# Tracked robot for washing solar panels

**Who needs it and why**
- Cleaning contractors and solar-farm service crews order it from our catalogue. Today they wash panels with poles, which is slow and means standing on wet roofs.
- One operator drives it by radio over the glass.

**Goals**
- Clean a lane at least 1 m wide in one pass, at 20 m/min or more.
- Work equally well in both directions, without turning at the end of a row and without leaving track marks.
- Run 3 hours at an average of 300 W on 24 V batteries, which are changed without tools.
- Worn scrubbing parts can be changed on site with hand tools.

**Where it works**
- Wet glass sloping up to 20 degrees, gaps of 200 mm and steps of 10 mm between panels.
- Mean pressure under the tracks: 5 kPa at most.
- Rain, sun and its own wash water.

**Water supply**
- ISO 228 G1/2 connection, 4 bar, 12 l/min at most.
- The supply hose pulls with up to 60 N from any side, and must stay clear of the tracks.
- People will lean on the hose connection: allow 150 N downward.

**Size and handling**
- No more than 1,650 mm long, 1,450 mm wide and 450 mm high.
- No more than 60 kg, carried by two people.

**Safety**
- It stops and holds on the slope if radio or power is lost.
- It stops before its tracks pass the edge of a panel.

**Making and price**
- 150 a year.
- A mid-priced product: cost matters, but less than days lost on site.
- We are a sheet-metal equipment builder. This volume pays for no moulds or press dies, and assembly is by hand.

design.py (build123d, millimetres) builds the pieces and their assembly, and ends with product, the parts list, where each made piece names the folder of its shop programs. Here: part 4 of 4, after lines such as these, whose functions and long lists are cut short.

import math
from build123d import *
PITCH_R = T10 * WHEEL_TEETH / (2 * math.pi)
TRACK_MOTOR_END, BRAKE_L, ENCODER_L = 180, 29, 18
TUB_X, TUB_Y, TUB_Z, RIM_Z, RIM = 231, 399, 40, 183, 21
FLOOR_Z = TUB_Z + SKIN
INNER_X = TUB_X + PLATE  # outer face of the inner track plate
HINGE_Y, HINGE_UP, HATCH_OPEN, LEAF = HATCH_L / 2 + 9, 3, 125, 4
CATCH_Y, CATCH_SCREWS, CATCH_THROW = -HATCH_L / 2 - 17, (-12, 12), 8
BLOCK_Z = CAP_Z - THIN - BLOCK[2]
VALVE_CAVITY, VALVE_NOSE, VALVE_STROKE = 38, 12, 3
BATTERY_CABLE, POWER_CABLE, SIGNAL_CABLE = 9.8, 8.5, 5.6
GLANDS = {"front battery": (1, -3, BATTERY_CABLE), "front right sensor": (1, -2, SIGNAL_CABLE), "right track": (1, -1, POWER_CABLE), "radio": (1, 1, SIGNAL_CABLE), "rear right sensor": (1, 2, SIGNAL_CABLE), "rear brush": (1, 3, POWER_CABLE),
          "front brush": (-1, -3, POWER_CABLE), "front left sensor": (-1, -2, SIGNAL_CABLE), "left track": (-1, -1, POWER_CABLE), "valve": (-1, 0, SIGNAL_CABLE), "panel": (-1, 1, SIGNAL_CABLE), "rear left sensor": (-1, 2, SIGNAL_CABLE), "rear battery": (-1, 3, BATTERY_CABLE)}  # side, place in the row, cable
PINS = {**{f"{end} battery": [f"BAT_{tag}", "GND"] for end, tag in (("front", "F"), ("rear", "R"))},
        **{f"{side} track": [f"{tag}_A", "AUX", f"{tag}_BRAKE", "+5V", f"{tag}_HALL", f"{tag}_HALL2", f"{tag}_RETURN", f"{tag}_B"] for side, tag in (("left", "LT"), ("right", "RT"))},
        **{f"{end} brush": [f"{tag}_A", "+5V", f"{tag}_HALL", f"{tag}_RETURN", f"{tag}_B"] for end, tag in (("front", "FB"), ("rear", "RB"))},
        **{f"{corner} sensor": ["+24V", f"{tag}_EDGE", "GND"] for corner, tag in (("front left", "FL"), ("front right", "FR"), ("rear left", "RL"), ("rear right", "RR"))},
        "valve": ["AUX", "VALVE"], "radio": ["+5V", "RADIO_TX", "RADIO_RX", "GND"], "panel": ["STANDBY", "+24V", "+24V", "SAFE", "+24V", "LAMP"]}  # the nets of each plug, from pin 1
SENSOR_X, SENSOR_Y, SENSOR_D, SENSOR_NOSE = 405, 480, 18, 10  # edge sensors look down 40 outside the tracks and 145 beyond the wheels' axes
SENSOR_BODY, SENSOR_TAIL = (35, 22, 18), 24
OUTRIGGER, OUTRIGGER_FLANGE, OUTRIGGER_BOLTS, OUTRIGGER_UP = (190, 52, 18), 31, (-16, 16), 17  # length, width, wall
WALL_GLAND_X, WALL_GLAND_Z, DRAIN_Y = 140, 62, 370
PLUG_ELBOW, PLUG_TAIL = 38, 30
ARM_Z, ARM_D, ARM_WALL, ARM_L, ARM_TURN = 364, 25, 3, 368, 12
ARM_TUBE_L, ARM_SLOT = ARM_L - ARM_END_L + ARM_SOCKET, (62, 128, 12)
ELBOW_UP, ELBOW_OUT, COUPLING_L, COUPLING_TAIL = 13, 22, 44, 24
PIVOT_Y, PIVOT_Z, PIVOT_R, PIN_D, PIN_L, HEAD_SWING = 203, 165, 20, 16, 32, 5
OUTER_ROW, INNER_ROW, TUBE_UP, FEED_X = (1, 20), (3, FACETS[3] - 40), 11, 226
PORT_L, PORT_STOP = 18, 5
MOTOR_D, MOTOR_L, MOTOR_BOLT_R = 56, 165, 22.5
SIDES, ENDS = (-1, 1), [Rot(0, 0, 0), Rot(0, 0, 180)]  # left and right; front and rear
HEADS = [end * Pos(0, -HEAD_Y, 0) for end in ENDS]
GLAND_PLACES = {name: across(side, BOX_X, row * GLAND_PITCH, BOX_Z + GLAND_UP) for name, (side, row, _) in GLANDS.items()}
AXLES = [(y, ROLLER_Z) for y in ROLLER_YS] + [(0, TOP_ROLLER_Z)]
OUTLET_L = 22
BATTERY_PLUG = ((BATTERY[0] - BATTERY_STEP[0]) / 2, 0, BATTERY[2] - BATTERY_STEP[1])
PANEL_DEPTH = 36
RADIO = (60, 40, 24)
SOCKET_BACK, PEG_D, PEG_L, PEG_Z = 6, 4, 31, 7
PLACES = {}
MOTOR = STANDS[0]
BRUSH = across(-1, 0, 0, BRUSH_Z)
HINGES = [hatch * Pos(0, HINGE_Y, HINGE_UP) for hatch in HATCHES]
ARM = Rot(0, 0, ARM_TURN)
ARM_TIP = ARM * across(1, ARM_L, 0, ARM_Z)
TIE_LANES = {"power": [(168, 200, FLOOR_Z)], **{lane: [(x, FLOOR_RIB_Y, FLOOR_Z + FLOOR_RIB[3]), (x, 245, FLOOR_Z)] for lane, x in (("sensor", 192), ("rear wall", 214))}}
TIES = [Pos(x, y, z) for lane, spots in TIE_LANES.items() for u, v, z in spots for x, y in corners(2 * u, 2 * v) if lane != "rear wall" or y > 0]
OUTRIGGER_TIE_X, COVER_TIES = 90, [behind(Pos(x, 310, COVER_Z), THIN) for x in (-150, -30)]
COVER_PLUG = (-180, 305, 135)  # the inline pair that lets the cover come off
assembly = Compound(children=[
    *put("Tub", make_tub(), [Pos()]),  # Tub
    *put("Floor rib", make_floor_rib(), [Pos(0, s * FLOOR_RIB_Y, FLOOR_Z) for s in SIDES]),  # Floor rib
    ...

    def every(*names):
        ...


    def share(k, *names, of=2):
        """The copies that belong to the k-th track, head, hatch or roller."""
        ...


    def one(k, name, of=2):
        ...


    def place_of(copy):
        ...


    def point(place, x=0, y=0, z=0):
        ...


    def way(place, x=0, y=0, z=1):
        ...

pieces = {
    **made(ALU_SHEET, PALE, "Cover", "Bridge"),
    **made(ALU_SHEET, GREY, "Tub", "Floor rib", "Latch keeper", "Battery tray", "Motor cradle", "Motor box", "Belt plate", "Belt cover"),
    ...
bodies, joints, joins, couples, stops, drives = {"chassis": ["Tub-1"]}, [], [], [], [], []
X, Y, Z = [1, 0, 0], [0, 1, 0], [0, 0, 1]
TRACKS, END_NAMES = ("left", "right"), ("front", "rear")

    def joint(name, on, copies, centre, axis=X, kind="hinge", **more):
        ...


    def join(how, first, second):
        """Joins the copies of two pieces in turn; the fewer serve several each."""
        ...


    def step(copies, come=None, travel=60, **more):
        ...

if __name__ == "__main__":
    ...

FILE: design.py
    def fit(copies, travel=30, axis=(0, 0, 1)):
        """Steps that bring copies in along their own axes."""
        ways = {}
        for copy in copies:
            ways.setdefault(tuple(way(place_of(copy), *axis)), []).append(copy)
        return [step(some, list(come), travel) for come, some in ways.items()]

    def group(name, *steps):
        return {"group": name, "steps": list(steps)}

    # TIG welds; floor ribs, keepers, trays and bridge are spot welded
    for pair in (("Floor rib", "Tub"), ("Latch keeper", "Tub"), ("Battery tray", "Tub"), ("Bridge", "Cover"), ("Box rim", "Electronics box"), ("Rib", "Rib saddle"), ("Arm tube", "Arm hub"), ("Arm end", "Arm tube"), ("Hose eye", "Arm end")):
        join("weld", *pair)
    idlers = every("Track wheel")[1::2]
    hatches = [every("Front hatch", "Type plate", "Type plate rivet"), every("Hatch")]
    rollers = [copy for k in range(2) for copy in share(k, "Road roller", "Tension roller")]
    # rim and lid nuts stand on top of their sheet, as the stops that set the gaskets' squeeze
    # each ball bearing is pressed by one ring only, on the bench; its other ring slides
    # clinch parts, bushes, seals and spring pins are sold oversize and drawn at their fitted size
    for pair in (("Keeper nut", "Latch keeper"), ("Rim nut", "Tub"), ("Wall nut", "Tub"), ("Hood nut", "Hood"), ("Cradle nut", "Motor cradle"), ("Motor socket nut", "Motor cradle"), ("Belt plate nut", "Belt plate"),
                 ("Belt plate stud", "Belt plate"), ("Board standoff", "Electronics box"), ("Lid nut", "Box rim"), ("Bridge nut", "Bridge"), ("Pivot bush", "Pivot lug"), ("Shaft seal", "Bearing housing"),
                 ("Inner cam nut", "Inner plate"), ("Outer cam nut", "Outer plate"), ("Drive bearing inner", "Drive shaft"), ("Cup bearing outer", "Bearing cup"),
                 ("Idler bearing outer", idlers), ("Roller bearing outer", rollers), ("Stand bearing inner", "Pulley stub"), ("Arm bearing outer", "Arm hub"),
                 ("Coupler pin", "Coupler"), ("Coupler pin", "Cross shaft"), ("Stub pin", "Cross shaft"), ("Stub pin", "Pulley stub")):
        join("press", *pair)
    for pair in (("Hub circlip", "Drive shaft"), ("Idler circlip", "Idler axle"), ("Roller circlip", "Roller axle"), ("Stub circlip", "Pulley stub"), ("Arm circlip", "Post"), ("Outrigger grommet", every("Inner plate")[::-1])):
        join("snap", *pair)
    for pair in (("Motor plug clip", "Motor plug"), ("Motor plug clip", "Motor socket"), ("Wall plug clip", "Wall plug"), ("Wall plug clip", "Wall socket")):
        join("clamp", *pair)
    under_ties = [f"Floor rib-{1 + (tie.position.Y > 0)}" if tie.position.Z > FLOOR_Z else "Tub-1" for tie in TIES]
    for pair in (("Tie mount", under_ties), ("Outrigger tie mount", "Outrigger"), ("Cover tie mount", "Cover"), ("Cover gasket", "Tub"), ("Hatch gasket", "Cover"), ("Block gasket", "Cover"), ("Box gasket", "Box rim")):  # self-adhesive
        join("glue", *pair)
    join("tie", "Battery strap", "Battery tray")  # looped through the tray's slots and closed on itself by hook and loop

    # weldments are coated before anything else goes on them; screws without a lock nut get medium threadlocker, water threads and the disc screws get sealant
    order = [step(["Tub-1"]), *fit(every("Floor rib", "Battery tray"), 160)]
    for n, (keeper, nut) in enumerate(zip(every("Latch keeper"), every("Keeper nut")), 1):
        order += [group(f"keeper {n}", step([keeper]), *fit([nut], 10)), step([f"@keeper {n}"], way(place_of(keeper), -1, 0, 0))]
    order += [*fit(every("Rim nut", "Wall nut"), 10), *fit(every("Tie mount"), 60)]

    for k, (side, s) in enumerate(zip(TRACKS, SIDES)):
        def on(*names):
            return share(k, *names)
        out, (wheel, idler), belt, track = [s, 0, 0], on("Track wheel"), one(k, "Track belt"), f"{side} track"
        joint(track, "chassis", [wheel, *on("Track gearmotor output", "Drive shaft", "Gear key", "Hub key", "Drive hub", "Hub circlip", "Wheel dowel", "Wheel washer", "Wheel screw", "Drive bearing inner", "Cup bearing inner")], point(place_of(wheel)))
        joint(f"{side} idler", "chassis", [idler, *on("Idler bearing outer")], point(place_of(idler)))
        couples.append({"follows": f"{side} idler", "drive": track, "between": [idler, wheel], "belt": belt})  # belts run round, but are listed with the body that carries their wheels
        drives.append({"joint": track, "by": on("Track gearmotor", "Track gearmotor output"), "rated": 17, "peak": 30, "speed": 360, "brake": True})
        order += [
            group(f"{side} inner plate", step(on("Inner plate")), *fit(on("Inner cam nut"), 10)), step([f"@{side} inner plate"], out), *fit(on("Tub bolt")), *fit(on("Tub nut")),
            group(f"{side} housing", step(on("Bearing housing")), *fit(on("Shaft seal"))),
            group(f"{side} shaft", step(on("Drive shaft")), *fit(on("Drive bearing inner", "Drive bearing outer"), 80), step([f"@{side} housing"], out, 140), *fit(on("Gear key", "Hub key"))),
            step([f"@{side} shaft"], out, 70),
            step(on("Track gearmotor", "Track brake and encoder", "Track gearmotor output"), path=[[-s * 62, 0, 0], [0, 0, 200]]), *fit(on("Gearmotor screw")),  # the free shaft is turned by hand until its key finds the keyway
            *fit(on("Drive hub"), 100), *fit(on("Hub circlip"), 80), step([wheel], out, 120), *fit(on("Wheel dowel"), 80), *fit(on("Wheel washer"), 60), *fit(on("Wheel screw"), 90),
            step(on("Idler axle"), out), step(on("Inner snail cam"), [-s, 0, 0], 60), *fit(on("Inner idler screw")),
            group(f"{side} idler", step([idler]), *fit(on("Idler bearing inner", "Idler bearing outer"), 60)), step([f"@{side} idler"], out, 140), *fit(on("Idler circlip"), 70),
        ]
        for n, washer in enumerate(on("Inner axle washer", "Inner tension washer"), k * len(AXLES)):
            def own(*names):
                return share(n, *names, of=len(rollers))
            name = f"{side} roller {n % len(AXLES) + 1}"
            joint(name, "chassis", [rollers[n], *own("Roller bearing outer")], point(place_of(rollers[n])))
            couples.append({"follows": name, "drive": track, "between": [rollers[n], wheel], "belt": belt})
            order += [step(own("Roller axle"), out), *fit([washer], 100), *fit(own("Inner axle screw"), 100),
                      group(name, step([rollers[n]]), *fit(own("Roller bearing inner", "Roller bearing outer"), 60)), step([f"@{name}"], out, 140), *fit(own("Roller circlip"), 70)]
        order += [
            step(on("Track belt", "Track tread"), in_place="wound"), *fit(on("Inner cam stop"), 60),  # with the inner cam's stop out and the idler slid in, the endless belt goes on from the side
            group(f"{side} outer plate", step(on("Outer plate")), *fit(on("Outer cam nut"), 10), *fit(on("Outer cam stop")), *fit(on("Bearing cup"), 30, (0, 0, -1)), *fit(on("Cup screw")),
                  *fit(on("Cup bearing inner", "Cup bearing outer")), *fit(on("Handle")), *fit(on("Handle screw"))),
            step([f"@{side} outer plate"], out), *fit(on("Outer tension washer")), step(on("Outer snail cam"), out), *fit(on("Outer axle screw", "Outer idler screw")),  # both cams are turned alike, which keeps the idler square
        ]
    for n in range(4):
        def on(*names):
            return share(n, *names, of=4)
        order += [group(f"adjuster {n + 1}", step(on("Depth buffer")), *fit(on("Depth lock nut"), 30, (0, 0, -1))),
                  group(f"lug {n + 1}", step(on("Pivot lug")), *fit(on("Pivot bush")), step([f"@adjuster {n + 1}"], way(place_of(*on("Depth buffer"))), 30)),
                  step([f"@lug {n + 1}"], way(place_of(*on("Pivot bush"))), 30)]
    order += [
        *fit(every("Stop sleeve", "Lug bolt"), 40), *fit(every("Stop bolt"), 40), *fit(every("Lug nut")),
        *fit(every("Outrigger grommet"), 10), *fit(every("Outrigger"), 30, X), *fit(every("Outrigger bolt")), *fit(every("Outrigger nut")),
        *fit(every("Outrigger tie mount", "Edge sensor", "Wall socket", "Wall gland")), *fit(every("Radio receiver"), 60, (0, 0, -1)),
        *fit(every("Sensor nut", "Wall socket screw", "Radio screw", "Wall gland nut"), 40),
        group("electronics", step(["Electronics box-1"]), step(["Box rim-1"], Z), *fit(every("Lid nut"), 10), *fit(every("Board standoff", "Box mount"), 20, (0, 0, -1)), *fit(every("Upper mount nut"), 60),
              *fit(every("Battery gland", "Power gland", "Signal gland")), *fit(every("Gland nut")), step(["Controller board-1"], Z, 80), *fit(every("Board screw"), 60)),
        step(["@electronics"], Z, 200), *fit(every("Lower mount nut")),
        *fit(every("Battery"), 200), step(every("Battery strap"), in_place="threaded"), *fit(every("Strap buckle")),
        step(["Box gasket-1"], Z, 120), step(["Box lid-1"], Z, 120), *fit(every("Lid screw")), step(["Cover gasket-1"], Z, 40),
        group("arm", step(["Arm hub-1"]), step(["Arm tube-1"], way(ARM_TIP)), step(["Arm end-1"], way(ARM_TIP)), step(["Hose eye-1"], Z), *fit(every("Arm bearing inner", "Arm bearing outer"))),
        *[group(f"{end} hatch", step(hatches[k][:1]), *[step([copy], Z) for copy in hatches[k][1:]], step(share(k, "Hinge base", "Hinge leaf"), Z), *fit(share(k, "Leaf rivet"))) for k, end in enumerate(END_NAMES)],
        group("bridge", step(["Bridge-1"]), *fit(every("Bridge nut"))),
        group("cover", step(["Cover-1"]), step(["@bridge"], [0, 0, -1]), *fit(every("Block gasket", "Hatch gasket")), *fit(every("Post disc")), *fit(every("Disc screw")),
              step(["Water block-1"], Z), *fit(every("Block screw")), step(every("Water valve", "Water valve plunger"), [0, 0, -1]), *fit(every("Outlet fitting")),
              step(["Block cap-1"], Z), step(["Post seal-1"], Z), step(["Post-1"], Z), step(["@front hatch"], Z), step(["@rear hatch"], Z), *fit(every("Base rivet")),
              step(every("Catch housing", "Catch bolt"), Z), *fit(every("Catch screw")), *fit(every("Cover tie mount")),
              *fit(every("Main switch", "Warning lamp"), 50), *fit(every("Stop button", "Stop button head"), 50), *fit(every("Stop button nut", "Main switch nut", "Warning lamp nut"), 40)),
        step(["@cover"], Z, 120), *fit(every("Latch body")), *fit(every("Latch screw", "Cover knob")),
        step(["@arm"], Z, 80), step(["Arm circlip-1"], Z), step(every("Swivel stem", "Swivel elbow"), Z), step(["Hose coupling-1"], way(ARM_TIP)),
    ]

    HEAD_PIECES = ["Hood", "End plate", "End plate rivet", "Rib saddle", "Rib", "Rib rivet", "Head beam", "Beam screw", "Splash skirt", "Skirt strip", "Skirt rivet", "Hood nut", "Hood screw",
                   "Motor cradle", "Hood doubler", "Cradle rivet", "Cradle nut", "Motor socket nut", "Motor socket", "Motor socket screw", "Motor plug", "Motor plug clip", "Motor box", "Motor box screw", "Shaft stand", "Stand screw",
                   "Brush gearmotor", "Brush motor screw", "Guard tube", "Stand bearing outer", "Belt plate", "Belt plate nut", "Belt plate screw", "Belt plate stud", "Cover spacer", "Belt cover",
                   "Belt cover screw", "Brush bearing outer", "Brush bearing washer", "Brush bearing bolt", "Nut plate", "Brush belt", "Nozzle tee", "Nozzle elbow", "Nozzle", "Feed tee", "Feed cross", "Pivot pin", "Pivot washer", "Pivot clip"]
    SPRAY_TUBES = [f"Spray tube {letter}" for letter in "ABCDEF"]
    for k, (end, head) in enumerate(zip(END_NAMES, HEADS)):
        def on(*names):
            return share(k, *names)
        lower, upper = (share(2 * k + j, "Pulley", "Pulley key", "Pulley set screw", of=4) for j in range(2))
        belt_side, (motor_stand, belt_stand) = way(head, -1, 0, 0), on("Shaft stand")
        # drawn with the bristles just touching; at work its weight bends them until it sits on the buffers, set for 0 to 18 mm (5 on steep wet glass), and a step lifts it
        joint(f"{end} head", "chassis", on(*HEAD_PIECES, *SPRAY_TUBES), point(head, 0, PIVOT_Y, PIVOT_Z), belt_side, range=[-HEAD_SWING, HEAD_SWING], holds_by="load")
        joint(f"{end} brush", f"{end} head", lower + on("Brush core", "Brush bristles", "Drive stub", "Idle stub", "Core screw", "Brush bearing inner", "Bearing set screw"), point(head * BRUSH), belt_side)
        joint(f"{end} cross shaft", f"{end} head", upper + on("Brush gearmotor output", "Motor key", "Coupler", "Coupler pin", "Cross shaft", "Pulley stub", "Stub pin", "Stand bearing inner", "Stub circlip"), point(head * MOTOR), belt_side)
        couples.append({"follows": f"{end} cross shaft", "drive": f"{end} brush", "between": [upper[0], lower[0]], "belt": one(k, "Brush belt")})
        drives.append({"joint": f"{end} brush", "by": on("Brush gearmotor", "Brush gearmotor output"), "rated": 4, "peak": 8, "speed": 1800})
        stops += [{"joint": f"{end} head", "at": -HEAD_SWING, "between": [one(k, "Head beam"), one(k, "Depth buffer")]}, {"joint": f"{end} head", "at": HEAD_SWING, "between": [one(k, "Rib"), one(k, "Stop sleeve")]}]
        joint(f"{end} catch", "chassis", on("Catch bolt"), point(PLACES["Catch bolt"][k]), [0, -1, 0], "slide", range=[0, CATCH_THROW], holds_by=on("Catch housing", "Catch bolt"))
        joint(f"{end} hatch", "chassis", hatches[k] + on("Hinge leaf", "Leaf rivet"), point(HINGES[k]), [-1, 0, 0], range=[0, HATCH_OPEN], after={f"{end} catch": CATCH_THROW})
        stops.append({"joint": f"{end} hatch", "at": HATCH_OPEN, "between": on("Hinge leaf", "Hinge base")})
        order += [
            *[group(f"rib {n + 1}", step([f"Rib saddle-{n + 1}"]), step([f"Rib-{n + 1}"], Z, 100)) for n in (2 * k, 2 * k + 1)],
            group(f"{end} cross shaft", step(on("Cross shaft")), step(on("Pulley stub"), belt_side), *fit(on("Coupler"), 40, (0, 0, -1)), *fit(on("Coupler pin", "Stub pin"))),
            group(f"{end} drive", step(on("Brush gearmotor", "Brush gearmotor output")), *fit(on("Motor key")), step([motor_stand], belt_side), *fit(on("Brush motor screw"), 40),
                  step([f"@{end} cross shaft"], belt_side), step(on("Guard tube"), belt_side, 540), step([belt_stand], belt_side, 80), *fit(on("Stand bearing inner", "Stand bearing outer"), 60), *fit(on("Stub circlip"), 50)),
            group(f"{end} belt plate", step(on("Belt plate")), *fit(on("Belt plate nut")), *fit(on("Belt plate stud"), 20, (0, 0, -1))),
            group(f"{end} pulleys", step(on("Pulley")), step(on("Brush belt"), in_place="wound")),  # the loose pulleys are laid into the endless belt
            group(f"{end} cradle", step(on("Motor cradle")), *fit(on("Cradle nut", "Motor socket nut"), 10), *fit(on("Motor socket")), *fit(on("Motor socket screw"))),
            group(f"{end} head", step(on("Hood")), *fit(on("Hood nut"), 10), *fit(on("Hood screw")), *fit(on("End plate"), 40, (0, 0, -1)), *fit(on("End plate rivet")),
                  *fit(on("Splash skirt"), 20, (0, 0, -1)), *fit(on("Skirt strip"), 20, (0, 0, -1)), *fit(on("Skirt rivet")),
                  *[step([f"@rib {n + 1}"], Z, 100) for n in (2 * k, 2 * k + 1)], *fit(on("Rib rivet")), step(on("Head beam"), [0, 0, -1]), *fit(on("Beam screw")),
                  *fit(on("Nozzle tee", "Nozzle elbow")), *fit(on("Nozzle")), step(on(*SPRAY_TUBES), in_place="threaded"), *fit(on("Feed tee", "Feed cross")),  # the soft tubes are bowed and pushed into their ports
                  step([f"@{end} cradle"], Z), step(on("Hood doubler"), [0, 0, -1], 130), *fit(on("Cradle rivet")), step([f"@{end} drive"], Z, 100), *fit(on("Stand screw")),
                  step([f"@{end} belt plate"], belt_side), *[fit([screw])[0] for screw in on("Belt plate screw")], *fit(on("Brush bearing outer", "Brush bearing inner")), *fit(on("Nut plate", "Brush bearing washer")), *fit(on("Brush bearing bolt")),
                  step(on("Brush core", "Brush bristles"), [0, 0, -1], 160), *fit(on("Drive stub", "Idle stub"), 100), *fit(on("Core screw", "Bearing set screw")),
                  *fit(on("Pulley key"), 10), step([f"@{end} pulleys"], belt_side, 40), *fit(on("Pulley set screw"), 10),  # the roller is now drawn down to tension the belt, and the bearing bolts are tightened from outside
                  *fit(on("Cover spacer")), step(on("Belt cover"), belt_side), *fit(on("Belt cover screw")), step(on("Motor box"), Z, 100), *fit(on("Motor box screw"))),
            step([f"@{end} head"], Z, 120), *fit(on("Pivot pin"), 50), *fit(on("Pivot washer"), 20), *fit(on("Pivot clip"), 40, (-1, 0, 0)),
            *fit(on("Motor plug", "Wall plug"), 15), *fit(on("Motor plug clip", "Wall plug clip"), 25, (-1, 0, 0)),
        ]
    joint("hose arm", "chassis", every("Arm hub", "Arm bearing outer", "Arm tube", "Arm end", "Hose eye", "Hose coupling", "Swivel elbow"), [0, 0, ARM_Z], Z)
    joint("water valve", "chassis", ["Water valve plunger-1"], [0, 0, BLOCK_Z], Z, "slide", range=[0, VALVE_STROKE])
    drives.append({"joint": "water valve", "by": every("Water valve", "Water valve plunger"), "rated": 22, "peak": 25, "speed": 100})

    # ============================================================ wiring and hoses
    # Rails:  BAT_F, BAT_R  two 24 V 20 Ah packs, 4 mm2, a 20 A fuse and a 30 A relay each; the second relay closes only when both packs measure alike
    #         VM            24 V behind the relays, precharged from SAFE; the four bridges together get their rated 31.2 A from two packs, and are limited to 15 A on one
    #         AUX           VM behind a 3 A fuse, 1 A: brakes and valve
    #         +24V          2 A fuse and main switch, 0.4 A: sensors, lamp, converters
    #         SAFE          +24V behind the stop button, 0.1 A: relay coils and precharge
    #         +12V 0.5 A    gate drivers;  +5V 0.5 A  Hall sensors and radio;  +3V3 0.1 A  microcontroller
    # Track motors, 7.8 A and 14 A peak: a bridge of four 60 V MOSFETs with a shunt each; brakes, 0.33 A: a low-side switch each; two Hall inputs each, for speed and direction; all in the track cables
    # Brush motors, 7.8 A and 16 A peak: a bridge of four 60 V MOSFETs with a shunt each; Hall inputs; brush feed, brush loop and motor leads
    # Each bridge has a 10 A fuse of its own for its 1.5 mm2 cores and 16 A plugs; peaks last 0.5 s at most. Hall inputs are filtered with 10 nF, and each Hall return has a 0.2 A resettable fuse
    # Valve, 0.33 A: low-side switch, valve cable.  Four edge sensors: open-collector inputs, their own leads.  Radio: serial port, radio cable
    # Stop button, main switch and lamp: panel cable and cover leads. The stop button, or 0.5 s without radio, drops the relays, sets the brakes and shuts the valve
    harnesses = []
    LENGTHS = {"battery": (60, 120, 290), "brush": (53.5, 120, 285), "track": (53.5, 125), "sensor": (53.5, 110, 107, 175, 225, 57), "radio": (53.5, 158, 107, 185), "panel": (53.5, 158, 107, 115), "valve": (53.5, 280)}  # free lengths from the board on
    MOTOR_A, MOTOR_B, HALL = ("red 1.5 mm2", 7.8), ("black 1.5 mm2", 7.8), [("brown", 0.02), ("green", 0.01), ("blue", 0.02)]
    CABLES = {"battery": ("2x4 cable", [("red", 16.4), ("black", 16.4)]),
              "brush": ("5x0.5 cable", [MOTOR_A, *HALL, MOTOR_B]),
              "track": ("8x0.5 cable", [MOTOR_A, ("white", 0.33), ("grey", 0.33), *HALL[:2], ("yellow", 0.01), HALL[2], MOTOR_B]),
              "sensor": ("3x0.34 cable", [("brown", 0.02), ("black", 0.01), ("blue", 0.02)]),
              "radio": ("4x0.25 screened cable", [("brown", 0.06), ("yellow", 0.01), ("green", 0.01), ("white", 0.06)]),
              "panel": ("6x0.34 cable", [("white", 0.4), ("brown", 0.4), ("green", 0.1), ("yellow", 0.1), ("grey", 0.02), ("pink", 0.02)]),
              "valve": ("2x0.5 cable", [("brown", 0.33), ("blue", 0.33)])}

    def end_on(copy, by, spot=(0, 0, 0), out=(0, 0, 1), **more):
        return {"on": copy, "by": by, "at": point(place_of(copy), *spot), "out": way(place_of(copy), *out), **more}

    def nearest(name, spot):
        return min(every(name), key=lambda copy: math.dist(point(place_of(copy)), spot))

    def cable(name, kind, d):
        title, cores = CABLES[kind]
        return {"kind": title, "d": d, "from": "a", "to": "b", "cores": [[net, str(k + 1), str(k + 1), *core] for k, (net, core) in enumerate(zip(PINS[name], cores))]}

    def hose(name, kind, d, a, b, length, *via, **more):
        harnesses.append({"name": name, "ends": {"a": a, "b": b}, "runs": [["a", length, *via, "b"]], "cables": [{"kind": kind, "d": d, "from": "a", "to": "b"}], **more})

    for number, (name, (side, row, d)) in enumerate(GLANDS.items()):
        kind, fore, gland = name.split()[-1], math.copysign(1, row), GLAND_PLACES[name]
        def led(*points):
            """Points of the rear right quarter, mirrored into this cable's own."""
            return [[side * x, fore * y, z] for x, y, z in points]
        corner = led((TUB_X, TUB_Y, 0))[0]
        before, lane, beyond, far = {
            "battery": (led((170, 145, 64)), "power", led((165, 250, 95), (160, 240, 185), (122, 233, 222), (92, 232, 205)), end_on(nearest("Battery", corner), "XT90", BATTERY_PLUG, row=Y)),
            "brush": (led((170, 145, 64)), "power", led((130, 285, 85), (65, 322, 118)), end_on(nearest("Wall socket", corner), "screw", (0, 0, -SOCKET_BACK), (0, 0, -1), row=X, pitch=3.5)),
            "track": (led((186, 58, 98)), None, [], end_on(nearest("Track brake and encoder", corner), "lead", (0, 0, BRAKE_L + ENCODER_L))),
            "sensor": (led((182, 92, 66)), "sensor", led((150, 290, 58), (WALL_GLAND_X, 340, WALL_GLAND_Z)), end_on(nearest("Edge sensor", corner), "lead", (-SENSOR_TAIL, 0, SENSOR_BODY[2] / 2), (-1, 0, 0))),
            "radio": (led((200, 65, 68)), "rear wall", led((185, 315, 95)), end_on("Radio receiver-1", "lead", (0, 0, -RADIO[2]), (0, 0, -1))),
            "panel": (led((200, 65, 68)), "rear wall", led((195, 290, 65)), {"by": "Deutsch 6", "at": list(COVER_PLUG), "out": [0, 0, -1], "row": X, "mates": "Cover leads.plug"}),
            "valve": (led((190, 0, 110), (150, 10, 165), (90, 10, 150)), None, [], end_on("Water valve-1", "Deutsch 2", (-15, 0, -32), (-1, 0, 0), row=Y)),
        }[kind]
        holds = {"gland": {"by": nearest({BATTERY_CABLE: "Battery gland", POWER_CABLE: "Power gland", SIGNAL_CABLE: "Signal gland"}[d], point(gland)), "at": point(gland, z=8), "along": way(gland)}}
        run = ["a", LENGTHS[kind][0], "gland", LENGTHS[kind][1], *before]
        for k, spot in enumerate(led(*[(x, y, z + 6 + d / 2) for x, y, z in TIE_LANES.get(lane, [])]), 1):
            holds[f"tie {k}"] = {"tie": nearest("Tie mount", spot), "at": spot, "along": [0, fore, 0]}
            run += [f"tie {k}", LENGTHS[kind][k + 1]]
        if kind == "sensor":
            wall, bow, grommet, tie = led((WALL_GLAND_X, TUB_Y + 8, WALL_GLAND_Z), (160, 465, 60), (TUB_X, SENSOR_Y, TUB_Z + OUTRIGGER_UP), (INNER_X + OUTRIGGER_TIE_X, SENSOR_Y, FLOOR_Z + 6 + d / 2))
            holds.update({"wall": {"by": nearest("Wall gland", wall), "at": wall, "along": [0, fore, 0]}, "outrigger": {"tie": nearest("Outrigger tie mount", tie), "at": tie, "along": [side, 0, 0]}})
            beyond += ["wall", LENGTHS[kind][4], bow, grommet, "outrigger", LENGTHS[kind][5]]
        rating = {"amps": 16} if kind in ("track", "brush") else {}  # MSTB 2,5 HC plugs
        harnesses.append({"name": f"{name} cable".capitalize(), "after": "Battery strap-1", "holds": holds, "runs": [[*run, *beyond, "b"]], "cables": [cable(name, kind, d)],
                          "ends": {"a": {"board": "Controller board-1", "ref": f"J{number + 1}", "fitted_in_place": True, "keyed": "coding keys", **rating}, "b": far}})

    units = {"switch": "Main switch-1", "button": "Stop button-1", "lamp": "Warning lamp-1"}
    harnesses.append({
        "name": "Cover leads", "after": "Stop button nut-1",
        "ends": {"plug": {"by": "Deutsch 6", "at": list(COVER_PLUG), "out": Z, "row": X, "mates": "Panel cable.b"},
                 **{unit: end_on(copy, "solder", (0, 0, -PANEL_DEPTH), (0, 0, -1), row=X, pitch=5) for unit, copy in units.items()}},
        "holds": {f"tie {k}": {"tie": copy, "at": point(place_of(copy), z=8), "along": X} for k, copy in enumerate(every("Cover tie mount"), 1)},
        "runs": [["plug", 150, "tie 1", 120, "tie 2", 140, "button"], ["tie 1", 130, "switch"], ["tie 1", 90, "lamp"]],
        "wires": [[net, f"plug.{k + 1}", f"{list(units)[k // 2]}.{k % 2 + 1}", f"0.5 mm2 {colour}", amps] for k, (net, (colour, amps)) in enumerate(zip(PINS["panel"], CABLES["panel"][1]))]})

    for k, (end, turn, s) in enumerate(zip(END_NAMES, ENDS, SIDES)):
        name, cross = f"{end} brush", one(k, "Feed cross")
        plugs = [{**end_on(one(k, f"{where} plug"), "heavy-duty 5", (PLUG_TAIL, 0, PLUG_ELBOW), X), "on": one(k, f"{where} socket"), "drawn": one(k, f"{where} plug")} for where in ("Wall", "Motor")]
        harnesses += [
            {"name": f"{name} loop".capitalize(), "ends": dict(zip("ab", plugs)), "cables": [cable(name, "brush", 10.5)],
             "runs": [["a", 380, point(turn, -4, -460, 240), point(turn, 65, -480, 286), point(turn, 165, -535, 250), "b"]]},
            {"name": f"{name} motor leads".capitalize(), "after": one(k, "Stand screw"), "runs": [["a", 44, "b"]],
             "ends": {"a": end_on(one(k, "Motor socket"), "screw", (0, 0, -SOCKET_BACK), (0, 0, -1), row=Y, pitch=3.5), "b": end_on(one(k, "Brush gearmotor"), "lead", (0, 0, -MOTOR_L), (0, 0, -1), row=Y, pitch=3.5)},
             "wires": [[net, f"a.{n + 1}", f"b.{n + 1}", f"{'AWG16' if amps > 1 else 'AWG22'} {colour.split()[0]} silicone", amps] for n, (net, (colour, amps)) in enumerate(zip(PINS[name], CABLES["brush"][1]))]},
        ]
        hose(f"{end} feed hose".capitalize(), "red PU hose 8x6", 8, end_on(one(k, "Outlet fitting"), "fitting", (0, 0, OUTLET_L)), end_on(cross, "fitting", (0, PORT_L, TUBE_UP), Y), 665,
             [-115, s * 50, 250], [-150, s * 180, 255], [-205, s * 344, 240], [-215, s * 430, 200], [-220, s * 510, 140])
        hose(f"{end} crossover hose".capitalize(), "red PU hose 6x4", 6, end_on(cross, "fitting", (0, -PORT_L, TUBE_UP), (0, -1, 0)), end_on(one(k, "Feed tee"), "fitting", (0, PORT_L, TUBE_UP), Y), 140)
    hose("Arm hose", "blue PU hose 8x6", 8, end_on("Hose coupling-1", "fitting", (0, 0, -COUPLING_TAIL), (0, 0, -1)), end_on("Swivel elbow-1", "fitting", (ELBOW_OUT, 0, ELBOW_UP), X, after="Hose coupling-1"), 336,
         point(ARM, ARM_SLOT[1] + 20, 0, ARM_Z), point(ARM, sum(ARM_SLOT[:2]) / 2, 0, ARM_Z + ARM_D / 2), after="Swivel elbow-1")
    hose("Supply hose", "black PU hose 10x8", 10, end_on("Hose coupling-1", "fitting", (0, 0, COUPLING_L)), {"by": "open", "body": "hose arm", "at": point(ARM_TIP, z=400), "out": way(ARM_TIP, z=-1)}, 357)

    def wash(seconds, turns, travel, arm, front=0, rear=0, valve=0):
        return {"move": {"front brush": 360 * turns, "rear brush": 360 * turns, "roll": travel, "left track": round(math.degrees(travel / PITCH_R)), "right track": round(math.degrees(travel / PITCH_R)), "hose arm": arm, "front head": front, "rear head": rear, "water valve": valve}, "seconds": seconds, "steady": True}

    product = {
        "name": "Tracked solar panel cleaning robot",
        "yearly": 150,
        "pieces": pieces, "bodies": bodies, "joins": joins, "joints": joints, "stops": stops, "couples": couples, "drives": drives, "harnesses": harnesses, "order": order,
        "tools": [{"on": "Hose coupling-1", "at": point(ARM_TIP, z=COUPLING_L), "payload_kg": 6}],
        "rolls": {"along": [0, -1, 0], "wheels": []},
        "show": [wash(1.5, 3, 500, 45), wash(0.5, 4, 660, 60, front=HEAD_SWING), wash(0.5, 5, 820, 70, rear=HEAD_SWING), wash(3, 11, -200, -30), wash(0.7, 12, 0, 0, valve=VALVE_STROKE)],
        "spec": {
            "grams": 46000,
            "volts": 24, "watts": 300, "run_hours": 3,
            "mates": [["Arm end-1", "G1/2"]],
            "flows": [{"of": "water", "bar": 4, "in": point(ARM_TIP, z=COUPLING_L - 2), "out": point(place_of(one(k, "Nozzle")), z=8), "open": {"water valve": 0}, "shut": {"water valve": VALVE_STROKE}} for k in range(2)],
            "loads": [{"on": "Hose coupling-1", "newtons": 60, "way": way(ARM_TIP)}, {"on": "Hose coupling-1", "newtons": 150, "way": [0, 0, -1]}],  # the hose, and a hand that leans on the arm
        },
    }
